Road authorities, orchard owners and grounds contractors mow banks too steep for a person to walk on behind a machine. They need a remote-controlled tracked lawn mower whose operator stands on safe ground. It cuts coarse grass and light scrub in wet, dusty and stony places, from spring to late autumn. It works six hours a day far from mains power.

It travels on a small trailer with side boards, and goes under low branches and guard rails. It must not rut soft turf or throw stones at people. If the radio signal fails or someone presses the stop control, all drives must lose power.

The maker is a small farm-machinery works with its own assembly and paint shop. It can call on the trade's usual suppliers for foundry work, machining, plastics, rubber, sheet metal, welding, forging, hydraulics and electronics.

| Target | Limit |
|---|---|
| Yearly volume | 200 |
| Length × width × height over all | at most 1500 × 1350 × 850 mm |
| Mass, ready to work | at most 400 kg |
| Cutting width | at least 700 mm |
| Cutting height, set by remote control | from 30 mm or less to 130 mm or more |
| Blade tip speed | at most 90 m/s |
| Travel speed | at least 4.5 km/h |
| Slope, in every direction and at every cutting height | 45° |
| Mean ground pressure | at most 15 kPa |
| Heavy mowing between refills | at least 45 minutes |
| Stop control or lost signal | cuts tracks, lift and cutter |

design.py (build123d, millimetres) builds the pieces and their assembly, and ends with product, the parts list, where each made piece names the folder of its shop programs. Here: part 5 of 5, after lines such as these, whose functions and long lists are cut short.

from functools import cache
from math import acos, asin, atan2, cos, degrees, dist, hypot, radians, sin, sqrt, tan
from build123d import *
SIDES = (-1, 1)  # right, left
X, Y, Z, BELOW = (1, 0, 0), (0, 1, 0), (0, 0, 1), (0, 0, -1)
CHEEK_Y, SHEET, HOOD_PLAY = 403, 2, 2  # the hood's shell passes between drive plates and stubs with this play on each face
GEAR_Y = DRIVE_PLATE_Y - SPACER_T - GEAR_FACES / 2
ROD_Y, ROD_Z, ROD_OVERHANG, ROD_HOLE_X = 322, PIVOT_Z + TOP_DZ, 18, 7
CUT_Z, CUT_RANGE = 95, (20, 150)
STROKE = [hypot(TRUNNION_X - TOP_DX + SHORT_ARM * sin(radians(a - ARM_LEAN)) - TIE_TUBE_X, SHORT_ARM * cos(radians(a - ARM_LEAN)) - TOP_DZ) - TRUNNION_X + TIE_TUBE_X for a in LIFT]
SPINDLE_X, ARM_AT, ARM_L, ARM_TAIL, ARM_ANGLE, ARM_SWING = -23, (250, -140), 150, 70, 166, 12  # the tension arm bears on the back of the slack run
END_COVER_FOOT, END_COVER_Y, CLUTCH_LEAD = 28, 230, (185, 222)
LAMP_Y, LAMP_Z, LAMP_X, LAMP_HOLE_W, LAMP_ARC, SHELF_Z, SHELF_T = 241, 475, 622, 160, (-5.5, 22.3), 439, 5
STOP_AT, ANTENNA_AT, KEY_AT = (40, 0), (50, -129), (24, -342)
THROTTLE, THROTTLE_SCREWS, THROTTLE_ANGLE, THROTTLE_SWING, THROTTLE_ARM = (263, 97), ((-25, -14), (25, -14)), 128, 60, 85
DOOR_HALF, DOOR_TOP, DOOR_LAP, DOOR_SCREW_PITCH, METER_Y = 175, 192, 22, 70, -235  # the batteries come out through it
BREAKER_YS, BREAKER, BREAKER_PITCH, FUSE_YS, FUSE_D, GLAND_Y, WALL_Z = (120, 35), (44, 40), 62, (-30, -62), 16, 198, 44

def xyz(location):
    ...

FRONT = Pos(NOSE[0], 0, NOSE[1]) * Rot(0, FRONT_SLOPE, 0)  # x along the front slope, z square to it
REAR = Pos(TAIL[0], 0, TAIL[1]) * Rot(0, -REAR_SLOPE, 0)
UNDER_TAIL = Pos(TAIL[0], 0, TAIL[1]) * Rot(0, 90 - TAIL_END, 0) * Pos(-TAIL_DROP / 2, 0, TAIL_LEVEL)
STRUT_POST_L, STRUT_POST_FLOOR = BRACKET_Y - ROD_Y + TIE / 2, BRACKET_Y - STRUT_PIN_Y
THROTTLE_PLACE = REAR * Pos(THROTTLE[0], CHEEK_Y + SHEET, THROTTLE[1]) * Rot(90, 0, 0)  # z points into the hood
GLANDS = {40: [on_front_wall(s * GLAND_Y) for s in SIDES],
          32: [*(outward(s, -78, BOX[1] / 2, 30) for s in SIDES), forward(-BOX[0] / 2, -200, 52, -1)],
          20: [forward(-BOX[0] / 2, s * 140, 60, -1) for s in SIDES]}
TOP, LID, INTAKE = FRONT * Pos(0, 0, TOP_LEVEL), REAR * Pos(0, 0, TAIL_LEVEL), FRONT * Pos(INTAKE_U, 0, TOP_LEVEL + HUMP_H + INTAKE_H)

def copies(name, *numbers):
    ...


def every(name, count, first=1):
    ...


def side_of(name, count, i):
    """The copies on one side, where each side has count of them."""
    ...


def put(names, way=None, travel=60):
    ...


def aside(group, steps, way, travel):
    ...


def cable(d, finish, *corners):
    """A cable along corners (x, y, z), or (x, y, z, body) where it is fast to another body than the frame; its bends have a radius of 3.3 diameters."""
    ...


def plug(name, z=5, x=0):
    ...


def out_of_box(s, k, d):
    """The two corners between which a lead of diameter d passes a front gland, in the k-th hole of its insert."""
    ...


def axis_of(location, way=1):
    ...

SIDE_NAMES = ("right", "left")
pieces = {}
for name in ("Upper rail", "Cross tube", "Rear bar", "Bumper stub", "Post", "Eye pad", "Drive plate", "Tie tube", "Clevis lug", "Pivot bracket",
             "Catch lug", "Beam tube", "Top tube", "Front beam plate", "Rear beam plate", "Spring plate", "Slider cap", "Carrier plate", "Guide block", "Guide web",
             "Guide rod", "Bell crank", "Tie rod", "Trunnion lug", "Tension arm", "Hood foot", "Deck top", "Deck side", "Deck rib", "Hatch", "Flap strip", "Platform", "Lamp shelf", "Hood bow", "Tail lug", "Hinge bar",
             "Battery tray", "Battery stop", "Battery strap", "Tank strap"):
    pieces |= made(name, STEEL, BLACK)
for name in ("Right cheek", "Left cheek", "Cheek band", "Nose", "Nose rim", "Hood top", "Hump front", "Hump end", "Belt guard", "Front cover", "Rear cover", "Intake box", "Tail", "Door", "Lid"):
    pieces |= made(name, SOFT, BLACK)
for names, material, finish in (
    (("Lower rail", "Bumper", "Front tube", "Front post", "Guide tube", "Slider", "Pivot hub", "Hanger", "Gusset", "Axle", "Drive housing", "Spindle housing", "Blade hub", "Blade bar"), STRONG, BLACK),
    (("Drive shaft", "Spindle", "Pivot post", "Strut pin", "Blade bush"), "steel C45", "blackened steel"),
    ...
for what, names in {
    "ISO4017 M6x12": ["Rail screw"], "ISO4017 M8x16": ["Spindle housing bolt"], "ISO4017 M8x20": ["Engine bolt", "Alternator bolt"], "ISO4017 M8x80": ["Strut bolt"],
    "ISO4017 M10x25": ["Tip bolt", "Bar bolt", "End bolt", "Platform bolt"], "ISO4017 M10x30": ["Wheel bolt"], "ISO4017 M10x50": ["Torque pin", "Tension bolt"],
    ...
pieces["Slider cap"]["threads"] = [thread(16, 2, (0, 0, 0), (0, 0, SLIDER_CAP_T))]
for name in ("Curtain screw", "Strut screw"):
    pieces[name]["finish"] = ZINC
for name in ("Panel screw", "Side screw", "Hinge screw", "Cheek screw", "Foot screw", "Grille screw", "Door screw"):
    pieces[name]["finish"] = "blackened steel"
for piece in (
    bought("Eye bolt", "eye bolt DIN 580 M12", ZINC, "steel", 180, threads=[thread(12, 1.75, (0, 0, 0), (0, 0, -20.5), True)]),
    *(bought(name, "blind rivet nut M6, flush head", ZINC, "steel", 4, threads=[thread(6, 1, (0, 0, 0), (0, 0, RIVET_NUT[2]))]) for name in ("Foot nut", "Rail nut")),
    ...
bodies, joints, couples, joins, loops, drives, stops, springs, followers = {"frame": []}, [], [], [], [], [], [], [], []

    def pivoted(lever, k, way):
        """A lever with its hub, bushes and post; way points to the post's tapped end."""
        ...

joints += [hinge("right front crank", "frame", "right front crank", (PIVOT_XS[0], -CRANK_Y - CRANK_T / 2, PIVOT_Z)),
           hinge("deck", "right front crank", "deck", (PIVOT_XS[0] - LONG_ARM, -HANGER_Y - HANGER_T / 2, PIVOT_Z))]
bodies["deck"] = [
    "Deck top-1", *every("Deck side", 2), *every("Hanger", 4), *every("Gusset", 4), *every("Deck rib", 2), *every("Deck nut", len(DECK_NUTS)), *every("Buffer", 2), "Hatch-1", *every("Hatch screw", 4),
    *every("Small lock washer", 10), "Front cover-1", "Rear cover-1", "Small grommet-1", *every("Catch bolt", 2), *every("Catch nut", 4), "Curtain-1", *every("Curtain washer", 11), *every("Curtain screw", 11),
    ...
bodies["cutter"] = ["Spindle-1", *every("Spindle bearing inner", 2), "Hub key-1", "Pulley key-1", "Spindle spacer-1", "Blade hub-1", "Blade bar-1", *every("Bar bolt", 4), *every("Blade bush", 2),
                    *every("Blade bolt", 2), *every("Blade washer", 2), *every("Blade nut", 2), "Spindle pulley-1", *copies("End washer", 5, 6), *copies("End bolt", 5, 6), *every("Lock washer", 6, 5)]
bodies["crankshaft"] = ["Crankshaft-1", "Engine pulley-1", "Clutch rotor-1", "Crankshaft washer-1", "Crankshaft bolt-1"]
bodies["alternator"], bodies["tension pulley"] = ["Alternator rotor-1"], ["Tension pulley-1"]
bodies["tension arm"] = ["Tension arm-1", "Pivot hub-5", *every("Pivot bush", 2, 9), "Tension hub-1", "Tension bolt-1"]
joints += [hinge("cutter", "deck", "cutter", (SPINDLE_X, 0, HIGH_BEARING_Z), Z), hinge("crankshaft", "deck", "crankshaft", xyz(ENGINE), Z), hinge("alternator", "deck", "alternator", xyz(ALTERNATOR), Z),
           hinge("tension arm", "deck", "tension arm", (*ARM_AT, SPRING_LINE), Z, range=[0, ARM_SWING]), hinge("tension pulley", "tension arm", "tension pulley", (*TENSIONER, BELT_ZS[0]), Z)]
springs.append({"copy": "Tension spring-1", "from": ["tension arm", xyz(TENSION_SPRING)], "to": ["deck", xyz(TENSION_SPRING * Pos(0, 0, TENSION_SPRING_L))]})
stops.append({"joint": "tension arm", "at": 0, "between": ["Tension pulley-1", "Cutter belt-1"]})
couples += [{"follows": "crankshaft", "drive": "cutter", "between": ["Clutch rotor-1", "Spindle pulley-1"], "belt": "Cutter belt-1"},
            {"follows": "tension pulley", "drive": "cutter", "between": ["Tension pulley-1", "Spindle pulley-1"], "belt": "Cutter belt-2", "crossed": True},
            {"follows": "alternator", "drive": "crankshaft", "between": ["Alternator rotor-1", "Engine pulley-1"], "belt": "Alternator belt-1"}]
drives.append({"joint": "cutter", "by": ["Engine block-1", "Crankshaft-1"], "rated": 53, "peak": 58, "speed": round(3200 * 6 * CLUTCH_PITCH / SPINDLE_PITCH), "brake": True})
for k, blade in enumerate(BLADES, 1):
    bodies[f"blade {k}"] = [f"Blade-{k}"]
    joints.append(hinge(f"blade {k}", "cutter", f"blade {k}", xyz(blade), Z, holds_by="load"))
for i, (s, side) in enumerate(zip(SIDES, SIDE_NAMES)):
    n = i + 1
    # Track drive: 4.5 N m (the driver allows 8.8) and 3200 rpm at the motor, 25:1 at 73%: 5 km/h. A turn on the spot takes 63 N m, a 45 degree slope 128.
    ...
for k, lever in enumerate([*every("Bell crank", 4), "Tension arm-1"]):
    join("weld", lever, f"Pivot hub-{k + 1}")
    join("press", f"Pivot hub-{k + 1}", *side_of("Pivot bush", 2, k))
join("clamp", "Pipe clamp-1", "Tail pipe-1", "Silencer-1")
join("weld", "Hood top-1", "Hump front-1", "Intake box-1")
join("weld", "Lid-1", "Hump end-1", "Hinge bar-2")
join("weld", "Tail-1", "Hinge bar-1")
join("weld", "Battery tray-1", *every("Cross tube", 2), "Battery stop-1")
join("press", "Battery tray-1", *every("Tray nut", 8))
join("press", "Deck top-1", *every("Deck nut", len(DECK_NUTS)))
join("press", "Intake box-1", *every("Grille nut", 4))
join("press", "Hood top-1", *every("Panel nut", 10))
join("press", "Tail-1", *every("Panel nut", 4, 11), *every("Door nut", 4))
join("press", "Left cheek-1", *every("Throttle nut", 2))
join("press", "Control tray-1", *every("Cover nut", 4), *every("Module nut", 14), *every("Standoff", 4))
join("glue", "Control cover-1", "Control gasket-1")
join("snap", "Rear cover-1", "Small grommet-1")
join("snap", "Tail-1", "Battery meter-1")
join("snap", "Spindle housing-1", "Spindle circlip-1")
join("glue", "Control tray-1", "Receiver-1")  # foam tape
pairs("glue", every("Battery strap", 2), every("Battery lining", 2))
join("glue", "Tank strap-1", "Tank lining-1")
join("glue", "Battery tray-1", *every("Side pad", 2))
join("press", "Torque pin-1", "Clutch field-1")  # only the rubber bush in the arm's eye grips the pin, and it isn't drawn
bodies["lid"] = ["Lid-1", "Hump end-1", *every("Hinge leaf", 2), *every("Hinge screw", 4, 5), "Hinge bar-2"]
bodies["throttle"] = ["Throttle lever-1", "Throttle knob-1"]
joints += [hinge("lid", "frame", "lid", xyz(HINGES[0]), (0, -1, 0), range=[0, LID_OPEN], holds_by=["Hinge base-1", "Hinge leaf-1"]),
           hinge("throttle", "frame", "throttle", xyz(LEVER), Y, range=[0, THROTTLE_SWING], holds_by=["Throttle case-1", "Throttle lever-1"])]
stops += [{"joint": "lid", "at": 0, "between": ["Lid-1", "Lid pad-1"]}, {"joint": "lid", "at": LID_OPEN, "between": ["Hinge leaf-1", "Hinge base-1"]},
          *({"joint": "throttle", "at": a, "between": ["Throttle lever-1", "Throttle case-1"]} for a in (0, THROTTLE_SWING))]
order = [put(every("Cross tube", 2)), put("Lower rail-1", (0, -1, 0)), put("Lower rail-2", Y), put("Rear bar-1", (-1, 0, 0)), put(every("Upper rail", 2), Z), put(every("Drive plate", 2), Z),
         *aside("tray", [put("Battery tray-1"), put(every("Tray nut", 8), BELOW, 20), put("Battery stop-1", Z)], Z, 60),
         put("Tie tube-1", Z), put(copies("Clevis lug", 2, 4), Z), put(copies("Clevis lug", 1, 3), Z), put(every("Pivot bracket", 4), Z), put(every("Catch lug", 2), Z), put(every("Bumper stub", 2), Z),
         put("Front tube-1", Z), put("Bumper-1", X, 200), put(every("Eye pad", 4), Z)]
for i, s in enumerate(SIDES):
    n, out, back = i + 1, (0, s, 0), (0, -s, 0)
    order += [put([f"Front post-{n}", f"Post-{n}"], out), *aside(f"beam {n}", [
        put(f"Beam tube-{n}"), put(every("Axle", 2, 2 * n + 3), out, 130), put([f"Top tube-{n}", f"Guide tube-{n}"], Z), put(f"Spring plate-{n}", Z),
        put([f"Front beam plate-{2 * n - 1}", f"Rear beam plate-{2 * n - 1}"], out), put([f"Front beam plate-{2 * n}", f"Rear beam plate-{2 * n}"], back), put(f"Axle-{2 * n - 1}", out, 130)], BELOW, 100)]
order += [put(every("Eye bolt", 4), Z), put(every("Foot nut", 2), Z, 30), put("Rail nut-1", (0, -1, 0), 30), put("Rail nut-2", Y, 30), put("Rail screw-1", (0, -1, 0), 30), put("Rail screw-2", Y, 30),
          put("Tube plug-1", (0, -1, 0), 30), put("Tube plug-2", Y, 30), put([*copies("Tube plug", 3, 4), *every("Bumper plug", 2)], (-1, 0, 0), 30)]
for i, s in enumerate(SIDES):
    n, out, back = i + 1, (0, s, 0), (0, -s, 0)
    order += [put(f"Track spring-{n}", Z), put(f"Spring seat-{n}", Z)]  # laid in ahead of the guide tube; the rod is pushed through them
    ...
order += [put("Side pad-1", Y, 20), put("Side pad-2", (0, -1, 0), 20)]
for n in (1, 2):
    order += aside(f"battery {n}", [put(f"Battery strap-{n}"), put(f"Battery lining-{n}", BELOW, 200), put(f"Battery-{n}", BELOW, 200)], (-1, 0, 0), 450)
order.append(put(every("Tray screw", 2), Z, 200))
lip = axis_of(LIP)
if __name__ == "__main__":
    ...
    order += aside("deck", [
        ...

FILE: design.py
        *aside("power unit", [
            put("Platform-1"), put("Torque pin-1", Z), put("Torque pin nut-1", BELOW), put(["Engine block-1", "Engine shroud-1", "Oil cap-1", "Silencer-1", "Crankshaft-1"], Z, 100),
            put(every("Small lock washer", 4, 5), BELOW, 30), put(every("Engine bolt", 4), BELOW, 30), put(["Alternator case-1", "Alternator rotor-1"], Z, 35),
            put(every("Small lock washer", 2, 9), BELOW, 30), put(every("Alternator bolt", 2), BELOW, 30), put("Engine pulley-1", BELOW, 100), {"put": ["Alternator belt-1"], "in_place": "wound"},
            put(["Clutch rotor-1", "Clutch field-1"], BELOW, 100), put("Crankshaft washer-1", BELOW, 20), put("Crankshaft bolt-1", BELOW, 40),
            *aside("tension arm", [*pivoted("Tension arm-1", 5, Z), put(["Tension pulley-1", "Tension hub-1"], BELOW, 30), put("Tension bolt-1", BELOW)], BELOW, 100), put("Pivot bolt-5", Z, 40),
            *aside("draw bolt", [put("Draw bolt-1"), put("Draw stop nut-1", (0, -1, 0), 60)], Y, 70), put("Tension spring-1", BELOW, 40)], Z, 150),
        put(every("Platform bolt", 4), Z, 40), put(every("Platform nut", 4), BELOW, 30), {"put": every("Cutter belt", 2), "in_place": "wound"}, put("Draw washer-1", (0, -1, 0), 50), put("Draw nut-1", (0, -1, 0), 50),
        put("Hatch-1", BELOW, 20), put(every("Hatch screw", 4), BELOW, 20),
        *aside("blades", [put("Blade bar-1"), put(every("Blade", 2), BELOW, 20), put(every("Blade bush", 2), BELOW, 20), put(every("Blade bolt", 2), BELOW), put(every("Blade washer", 2), Z, 30), put(every("Blade nut", 2), Z, 30)], BELOW, 50),
        put(every("Lock washer", 4, 7), BELOW, 30), put(every("Bar bolt", 4), BELOW, 40),
        *aside("rear cover", [put("Rear cover-1"), put("Small grommet-1", (-1, 0, 0), 20)], Z, 450), put("Belt guard-1", Z, 450), put("Front cover-1", X, 40), put(every("Guard screw", 8), Z, 30),
        put("Curtain-1", lip, 20), put(every("Curtain washer", 11), lip, 20), put(every("Curtain screw", 11), lip, 20),
        put("Rear flap-1", (-1, 0, 0), 20), put("Flap strip-1", (-1, 0, 0), 20), put(every("Flap screw", 6), (-1, 0, 0), 20)], BELOW, 500)
    order += [put(copies("Catch nut", 1, 2), Z, 20), put(every("Catch bolt", 2), Z, 280), put(copies("Catch nut", 3, 4), BELOW, 40)]
    for i, s in enumerate(SIDES):
        n, out, back = i + 1, (0, s, 0), (0, -s, 0)
        actuator = [put([f"Actuator case-{n}", f"Actuator ram-{n}"]), put(f"Lift rod-{n}", X, 30), *(put(name, X, 170) for name in (f"Ram nut-{n}", f"Height nut-{2 * n}", f"Height nut-{2 * n - 1}", f"Push sleeve-{n}"))]
        order += aside(f"lift {n}", [
            put(f"Tie rod-{n}"), put(f"Trunnion lug-{2 * n}", Z), put(f"Trunnion lug-{2 * n - 1}", Z), put(f"Trunnion-{n}", out), *aside(f"actuator {n}", actuator, (-1, 0, 0), 150),
            *(put(f"{name}-{n}", X, 120) for name in ("Float spring", "Float washer", "Lift rod nut")), put(side_of("Top sleeve", 2, i), out),
            *(step for k in (2 * n - 1, 2 * n) for step in aside(f"crank {k}", pivoted(f"Bell crank-{k}", k, out), out, 40)),
            put(side_of("Top bolt", 2, i), out, 70), put(side_of("Top washer", 2, i), back, 30), put(side_of("Top nut", 2, i), back, 30)], Z, 200)
        order += [put(side_of("Pivot bolt", 2, i), out, 40), put(side_of("Tip sleeve", 2, i), out, 15), put(side_of("Tip washer", 2, i), out, 15), put(side_of("Tip bolt", 2, i), out, 40),
                  put(f"Clevis screw-{n}", out), put(f"Clevis nut-{n}", back, 30), {"put": [f"Strut post-{n}"], "path": [[0, -s * STRUT_POST_L, 0], [0, 0, 300]]}, put([f"Strut cylinder-{n}", f"Strut rod-{n}"], Z, 200),
                  put(side_of("Strut pin", 2, i), back, 55), put(f"Strut screw-{n}", out, 20), put(f"Strut bolt-{n}", out, 85)]
    order += aside("tail pipe", [put("Tail pipe-1"), put("Pipe clamp-1", BELOW, 40)], Z, 50)

    # Tank and control bay
    order += [put("Fuel tank-1", Z, 250), *aside("tank strap", [put("Tank strap-1"), put("Tank lining-1", BELOW, 200)], Z, 250), put(every("Tray screw", 2, 3), Z, 220)]
    glands = [(f"{name}-{k}", f"{name} nut-{k}", p) for name, d in (("Gland", 40), ("Loom gland", 32), ("Battery gland", 20)) for k, p in enumerate(GLANDS[d], 1)]
    order += aside("control bay", [
        put("Control tray-1"), put([*every("Module nut", 10), *every("Standoff", 4), *every("Cover nut", 4)], BELOW, 20), put(every("Module nut", 4, 11), (-1, 0, 0), 10),
        *(step for gland, nut, p in glands for step in (put(gland, axis_of(p), 20), put(nut, axis_of(p, -1), 12))),
        put(["Breaker-1", "Charging breaker-1", *every("Fuse holder", 2)], X, 50), put(every("Module screw", 4, 11), X, 20), put(every("Ring nut", 2, 2), (-1, 0, 0), 45),
        put(["Motor driver-1", "Control board-1", "Contactor-1", "Contactor-2", "Minus post-1", "Receiver-1"], Z, 100), put([*every("Module screw", 10), *every("Board screw", 4)], Z, 100)], Z, 200)
    order += [put(every("Tray screw", 4, 5), Z, 100), *aside("control cover", [put("Control cover-1"), put("Control gasket-1", BELOW, 20)], Z, 60), put(every("Cover screw", 4), Z, 20)]

    # The hood: its welded shell, then top, tail and lid
    front, rear = axis_of(FRONT), axis_of(REAR)
    order += aside("shell", [
        put("Nose-1"), put(every("Lamp shelf", 2), (-1, 0, 0)), put("Cheek band-1", (0, -1, 0)), put("Right cheek-1", (0, -1, 0)), put("Hood bow-1", Y), put("Cheek band-2", Y), put("Left cheek-1", Y),
        put(every("Nose rim", 2), X), put(every("Hood foot", 2), BELOW, 20), put("Charging socket-1", Y, 30), put("Ring nut-1", (0, -1, 0), 30), put(every("Throttle nut", 2), (0, -1, 0), 10), put(every("Lid pad", 2), rear, 10),
        put(["Lamp body-1", "Lamp lens-1"], (-1, 0, 0), 100), put(["Lamp body-2", "Lamp lens-2"], (-1, 0, 0), 100), put(every("Lamp screw", 4), Z, 30)], Z, 450)
    for i, s in enumerate(SIDES):
        order += [*({"put": [shim], "path": [[0, 0, 170], [0, -s * 20, 0], [0, 0, 250]]} for shim in side_of("Shim", 3, i)), put(side_of("Cheek screw", 3, i), (0, s, 0)), put(f"Foot screw-{i + 1}", Z, 30)]
    order += [{"group": "top", "steps": [
        put("Hood top-1"), put("Hump front-1", axis_of(FRONT, -1), 30), *aside("intake", [put("Intake box-1"), put(every("Grille nut", 4), axis_of(FRONT, -1), 50)], front, 60),
        put(every("Panel nut", 10), axis_of(FRONT, -1), 80),
        put([*every("Front rail", 2), "Grille-1"], front), put([*every("Panel screw", 10), *every("Grille screw", 4)], front, 30)]},
        {"put": ["@top"], "path": [list(FRONT.x_axis.direction * -12), [100 * v for v in front]]}]
    order += aside("tail", [
        put("Tail-1"), put(copies("Tail lug", 1, 2), (0, -1, 0), 20), put(copies("Tail lug", 3, 4), Y, 20), put([*every("Panel nut", 4, 11), "Hinge bar-1"], axis_of(REAR, -1), 10),
        put(every("Rear rail", 2), rear), put(every("Panel screw", 4, 11), rear, 30), put(["Stop button-1", "Stop collar-1"], rear, 20), put("Key switch-1", rear, 20), put("Antenna-1", rear, 20),
        put(["Stop contacts-1", "Key contacts-1"], axis_of(REAR, -1), 20), put("Battery meter-1", axis_of(UNDER_TAIL), 30), put(every("Door nut", 4), axis_of(UNDER_TAIL, -1), 10),
        put("Door-1", axis_of(UNDER_TAIL), 20), put(every("Door screw", 4), axis_of(UNDER_TAIL), 15)], (-1, 0, 0), 200)
    for i, s in enumerate(SIDES):
        order.append(put(side_of("Side screw", 6, i), (0, s, 0), 20))
    order += aside("lid", [put("Lid-1"), put("Hump end-1", axis_of(REAR, -1), 30), put("Hinge bar-2", axis_of(REAR, -1), 10),
                           *(put([f"Hinge base-{n}", f"Hinge leaf-{n}"], rear, 20) for n in (1, 2)), put(every("Hinge screw", 4, 5), rear, 20)], rear, 60)
    order += [put(every("Hinge screw", 4), rear, 20), put(["Throttle case-1", "Throttle lever-1", "Throttle knob-1"], Y, 40), put(every("Throttle screw", 2), Y, 30),
              {"put": every("Track", 2), "in_place": "wound"}]

    # Supply rails
    #   24 V battery rail: two 12 V 40 Ah in series, on 35 mm2 leads with booted terminals, to the 200 A main breaker and the minus post.
    #   Charging, on the batteries' side of the main breaker: the alternator (28 V, 70 A, 16 mm2) through its 100 A breaker, and the socket through a 15 A fuse.
    #   24 V drive rail: from the main breaker through two 200 A contactors in series to the driver. The motors take 2 x 75 A rated and 2 x 146 A peak, which the breaker bears for a minute.
    #   24 V control rail, 15 A fuse: the control board. Key rail, 1 A self-resetting fuse: master relays, meter and regulator. 5 V, 0.3 A: controller, receiver and position sensors.
    #   The starter hangs on the main breaker, on 25 mm2; it and the alternator return by the engine's earth stud. Breakers and fuses are reached under the lid.
    # Loads and inputs
    #   Track motors and their Hall sensors: the driver's two channels, one loom each, with three cores of 16 mm2. The driver's fan runs from the driver.
    #   Motor brakes (2 x 0.8 A), clutch (2.1 A), lamps (2 x 0.75 A), starter solenoid (2 A): a switch each on the board, in the plus lead, which the controller reads back.
    #   Lift actuators (2 x 2.5 A) with limit switches and potentiometers: three relays on the board, by which the controller keeps both sides within 2 of each other.
    #   Two master relays, their contacts in series: held by the key, the stop button's break contact and the controller, in series. They feed the contactors (2 x 0.25 A), the switches and the relays, so the stop button
    #   cuts every drive without the controller, and a relay that drops with them earths the ignition. So does the main breaker.
    #   The controller reads back each relay, and each contactor by a third core in its coil lead, and opens the four one by one at every start.
    #   Receiver: a serial line to the controller, which drops the master relays when the signal is lost or a switch fails. Meter: on the key rail.
    # Each lead and hose to the deck hangs in a free loop, longer than the deck's travel asks.
    # Elsewhere the leads are tied to frame and hood every 150 mm; they end in plugs or ring terminals. Ties and terminals aren't drawn
    RED, DARK = "red rubber", "black rubber"
    to_socket = [(-268, 160, 556), (-300, 190, 545), *out_of_box(1, 1, 5), (-200, 300, 625), (-200, 389, 578), (-279, 389, 578)]  # two cores in one sheath
    cables = [
        cable(12, RED, (-444.5, 140, 451), (-536, 140, 451), (-536, 140, 540), (-430, 140, 540), (-350, 138, 524), (-286, 133, 524)),  # battery plus to the main breaker
        cable(12, DARK, (-444.5, -140, 451), (-536, -140, 451), (-536, -140, 540), (-322, -140, 540), (-322, -44, 516)),  # battery minus to the minus post
        cable(3, DARK, (-444.5, 24.5, 451), (-460, 24.5, 451), (-460, -24.5, 451), (-444.5, -24.5, 451)),  # series link, flat copper 12 x 3
        cable(12, RED, (-286, 107, 524), (-320, 107, 524), (-345, 108, 539), (-366, 108, 539)),  # main breaker to the contactor
        cable(12, RED, (-393, 101, 539), (-326, 83, 539)),  # on to the second contactor
        cable(12, RED, (-326, 59, 539), (-345, 56, 539), (-362, 50, 531)),  # second contactor to the driver
        cable(12, DARK, (-326, -40, 514), (-362, -40, 514)),  # minus post to the driver
        cable(8, RED, (-281, 133, 520), (-281, 133, 491), (-281, 48, 491), (-281, 48, 520)),  # main breaker to the charging breaker
        cable(5, RED, (-282, 107, 528), (-282, 107, 562), (-304, -30, 562), (-304, -30, 524), (-282, -30, 524)),  # main breaker to the board's fuse
        cable(5, RED, (-274, -30, 518), (-274, -30, 497), (-311, -62, 497), plug("supply", x=2.5)),  # fuse to the board
        cable(5, DARK, (-322, -44, 510), (-318, -66, 510), plug("supply", x=-2.5)),  # minus post to the board
        cable(5, RED, (-286, 48, 524), (-312, 48, 524), (-312, -62, 535), (-282, -62, 524)),  # charging breaker to the socket's fuse
        cable(4, DARK, (-365, 90, 497), (-352, 66, 497), (-352, -60, 497), plug("contactor")),  # contactor coil
        cable(4, DARK, (-337.5, 52.5, 497), (-346, 30, 497), (-346, -60, 497), plug("contactor", x=4)),  # second contactor's coil
        cable(4, DARK, plug("driver", 7), plug("driver", 34), (-380, -65, 520)),  # speed commands to the driver
        cable(3, DARK, plug("receiver", 7), plug("receiver", 24), (-394, -214, 516), (-394, -214, 496)),  # receiver
        cable(3, DARK, (-403, -214, 490), (-425, -204, 490), (-425, -204, 528), (-515, -204, 528), (-520, -150, 570), (-450, -129, 590), (-416, -129, 586), xyz(LID * Pos(*ANTENNA_AT, -12))),  # antenna lead
        cable(5, DARK, plug("stop", 7), plug("stop", 34), (-425, -196, 536), (-516, -196, 536), (-510, -120, 580), (-425, -70, 592), xyz(LID * Pos(STOP_AT[0], -20, -24))),  # stop button
        cable(5, DARK, plug("key", 7), plug("key", 62), (-432, -204, 536), (-520, -204, 536), (-515, -342, 540), (-440, -342, 545), xyz(LID * Pos(*KEY_AT, -SHEET - 36))),  # key switch
        cable(4, DARK, plug("meter", 7), plug("meter", 34), (-435, -196, 528), (-516, -196, 528), (-490, -190, 420), xyz(UNDER_TAIL * Pos(0, METER_Y + 23, -14))),  # meter
        cable(5, DARK, (-274, -62, 530), (-274, -62, 556), *to_socket),  # fuse to the charging socket
        cable(5, DARK, (-322, -36, 520), (-322, -10, 548), (-272, 30, 556), *to_socket),  # minus post to the charging socket
        cable(8, RED, (-281, 22, 528), (-281, 22, 557), (-330, -110, 560), (-330, -198, 535), *out_of_box(-1, 1, 8), (-60, -225, 532), (-150, -225, 372), (10, -208, 372, "deck"), (48, -208, 372, "deck")),  # alternator
        cable(10, DARK, (-322, -40, 522), (-340, -100, 556), (-350, -195, 524), *out_of_box(-1, 5, 10), (-170, -200, 320), (-80, -200, 400), (20, -65, 400, "deck"), (58, -65, 315, "deck")),  # engine earth
        cable(8, DARK, (48, -208, 307, "deck"), (15, -208, 307, "deck"), (15, -65, 307, "deck"), (55, -65, 307, "deck")),  # alternator's earth strap
        cable(10, RED, (-370, 112, 541), (-370, 194, 550), *out_of_box(1, 4, 10), (-165, 200, 320), (-60, 190, 320), (-20, 150, 390, "deck"), (49, 150, 390, "deck")),  # starter
        cable(6, DARK, plug("engine"), plug("engine", 60), (-312, 180, 552), *out_of_box(1, 2, 6), (-120, 190, 620), (-30, 150, 600), (-70, 110, 500), (0, 90, 490, "deck"), (38, 90, 490, "deck")),  # ignition, starter solenoid
        cable(5, DARK, plug("clutch"), plug("clutch", 55), (-318, 180, 547), *out_of_box(1, 3, 5), (-70, 215, 520), (-70, 225, 420), (-185, 225, 400), (-185, *CLUTCH_LEAD), (-70, *CLUTCH_LEAD, "deck"), (30, *CLUTCH_LEAD, "deck"), (127, 53, 220, "deck")),  # clutch
        cable(5, DARK, plug("lamps"), (-306, -224, 497), (-306, -224, 532), *out_of_box(-1, 2, 5), (-140, -360, 650), (10, -360, 655), (70, -360, 670), (540, -360, 550), (552, -247, 540), (552, -247, LAMP_Z), (586, -247, LAMP_Z)),  # right lamp
        cable(5, DARK, (586, -187, LAMP_Z), (552, -187, LAMP_Z), (552, 187, LAMP_Z), (586, 187, LAMP_Z)),  # on to the left lamp
        cable(9, DARK, (-85, -140, 346), (-85, -140, 400), (-150, -165, 470), (-130, -160, 570), (-50, -150, 560), (-15, -150, 498, "deck"), (44, -150, 498, "deck")),  # fuel hose
        cable(5, DARK, xyz(THROTTLE_PLACE * Pos(34, -12, -4.5)), (-60, 409.5, 672), (65, 409.5, 655), (130, 340, 640), (190, 205, 630), (290, 220, 580), (330, 300, 530), (345, 262, 480, "deck"), (358, 244, 434, "deck")),  # throttle cable
    ]

    for s, side, (brake, lift) in zip(SIDES, SIDE_NAMES, ((3, 4), (0, 5))):
        inside = [plug(side), plug(side, 66), (-345, s * 160, 558), (-345, s * GLAND_Y, 520)]
        cables += [
            cable(19, DARK, (-434, s * 65, 510), (-434, s * GEAR_Y, 510), (-347, s * GEAR_Y, 510)),  # motor: phases and Hall sensors
            cable(5, DARK, *inside, *out_of_box(s, brake, 5), (-205, s * GEAR_Y, 595), (-249, s * GEAR_Y, 595)),  # brake
            cable(7, DARK, *inside, *out_of_box(s, lift, 7), (-165, s * 250, 500), (-188, s * 275, 535, f"{side} actuator"), (-188, s * (ROD_Y - 20), 535, f"{side} actuator")),  # actuator and its potentiometer
        ]

    product = {
        "name": "Remote-controlled tracked lawn mower",
        "yearly": 200,
        "pieces": pieces,
        "bodies": bodies,
        "joins": joins,
        "joints": joints,
        "stops": stops,
        "loops": loops,
        "couples": couples,
        "springs": springs,
        "followers": followers,
        "drives": drives,
        "tools": [{"on": "Blade bar-1", "at": [SPINDLE_X, 0, CUT_Z], "payload_kg": 0}],
        "cables": cables,
        "order": order,
        "show": [
            {"move": {"right lift": round(STROKE[1], 1), "throttle": THROTTLE_SWING}, "seconds": 1},
            {"light": True, "move": {"right lift": round(STROKE[0], 1), "cutter": -720}, "seconds": 1.5},
            {"move": {"right track": 540, "left track": 540, "cutter": -2880}, "seconds": 2.5, "steady": True},
            {"move": {"right track": 900, "left track": 180, "cutter": -3960, "right lift": 0}, "seconds": 1.5, "steady": True},
        ],
        "spec": {"size": [1350, 1190, 740], "grams": 300000, "volts": 24,
                 "loads": [{"joint": "right track", "newton_metres": 160}, {"joint": "cutter", "newton_metres": 58}]},
    }
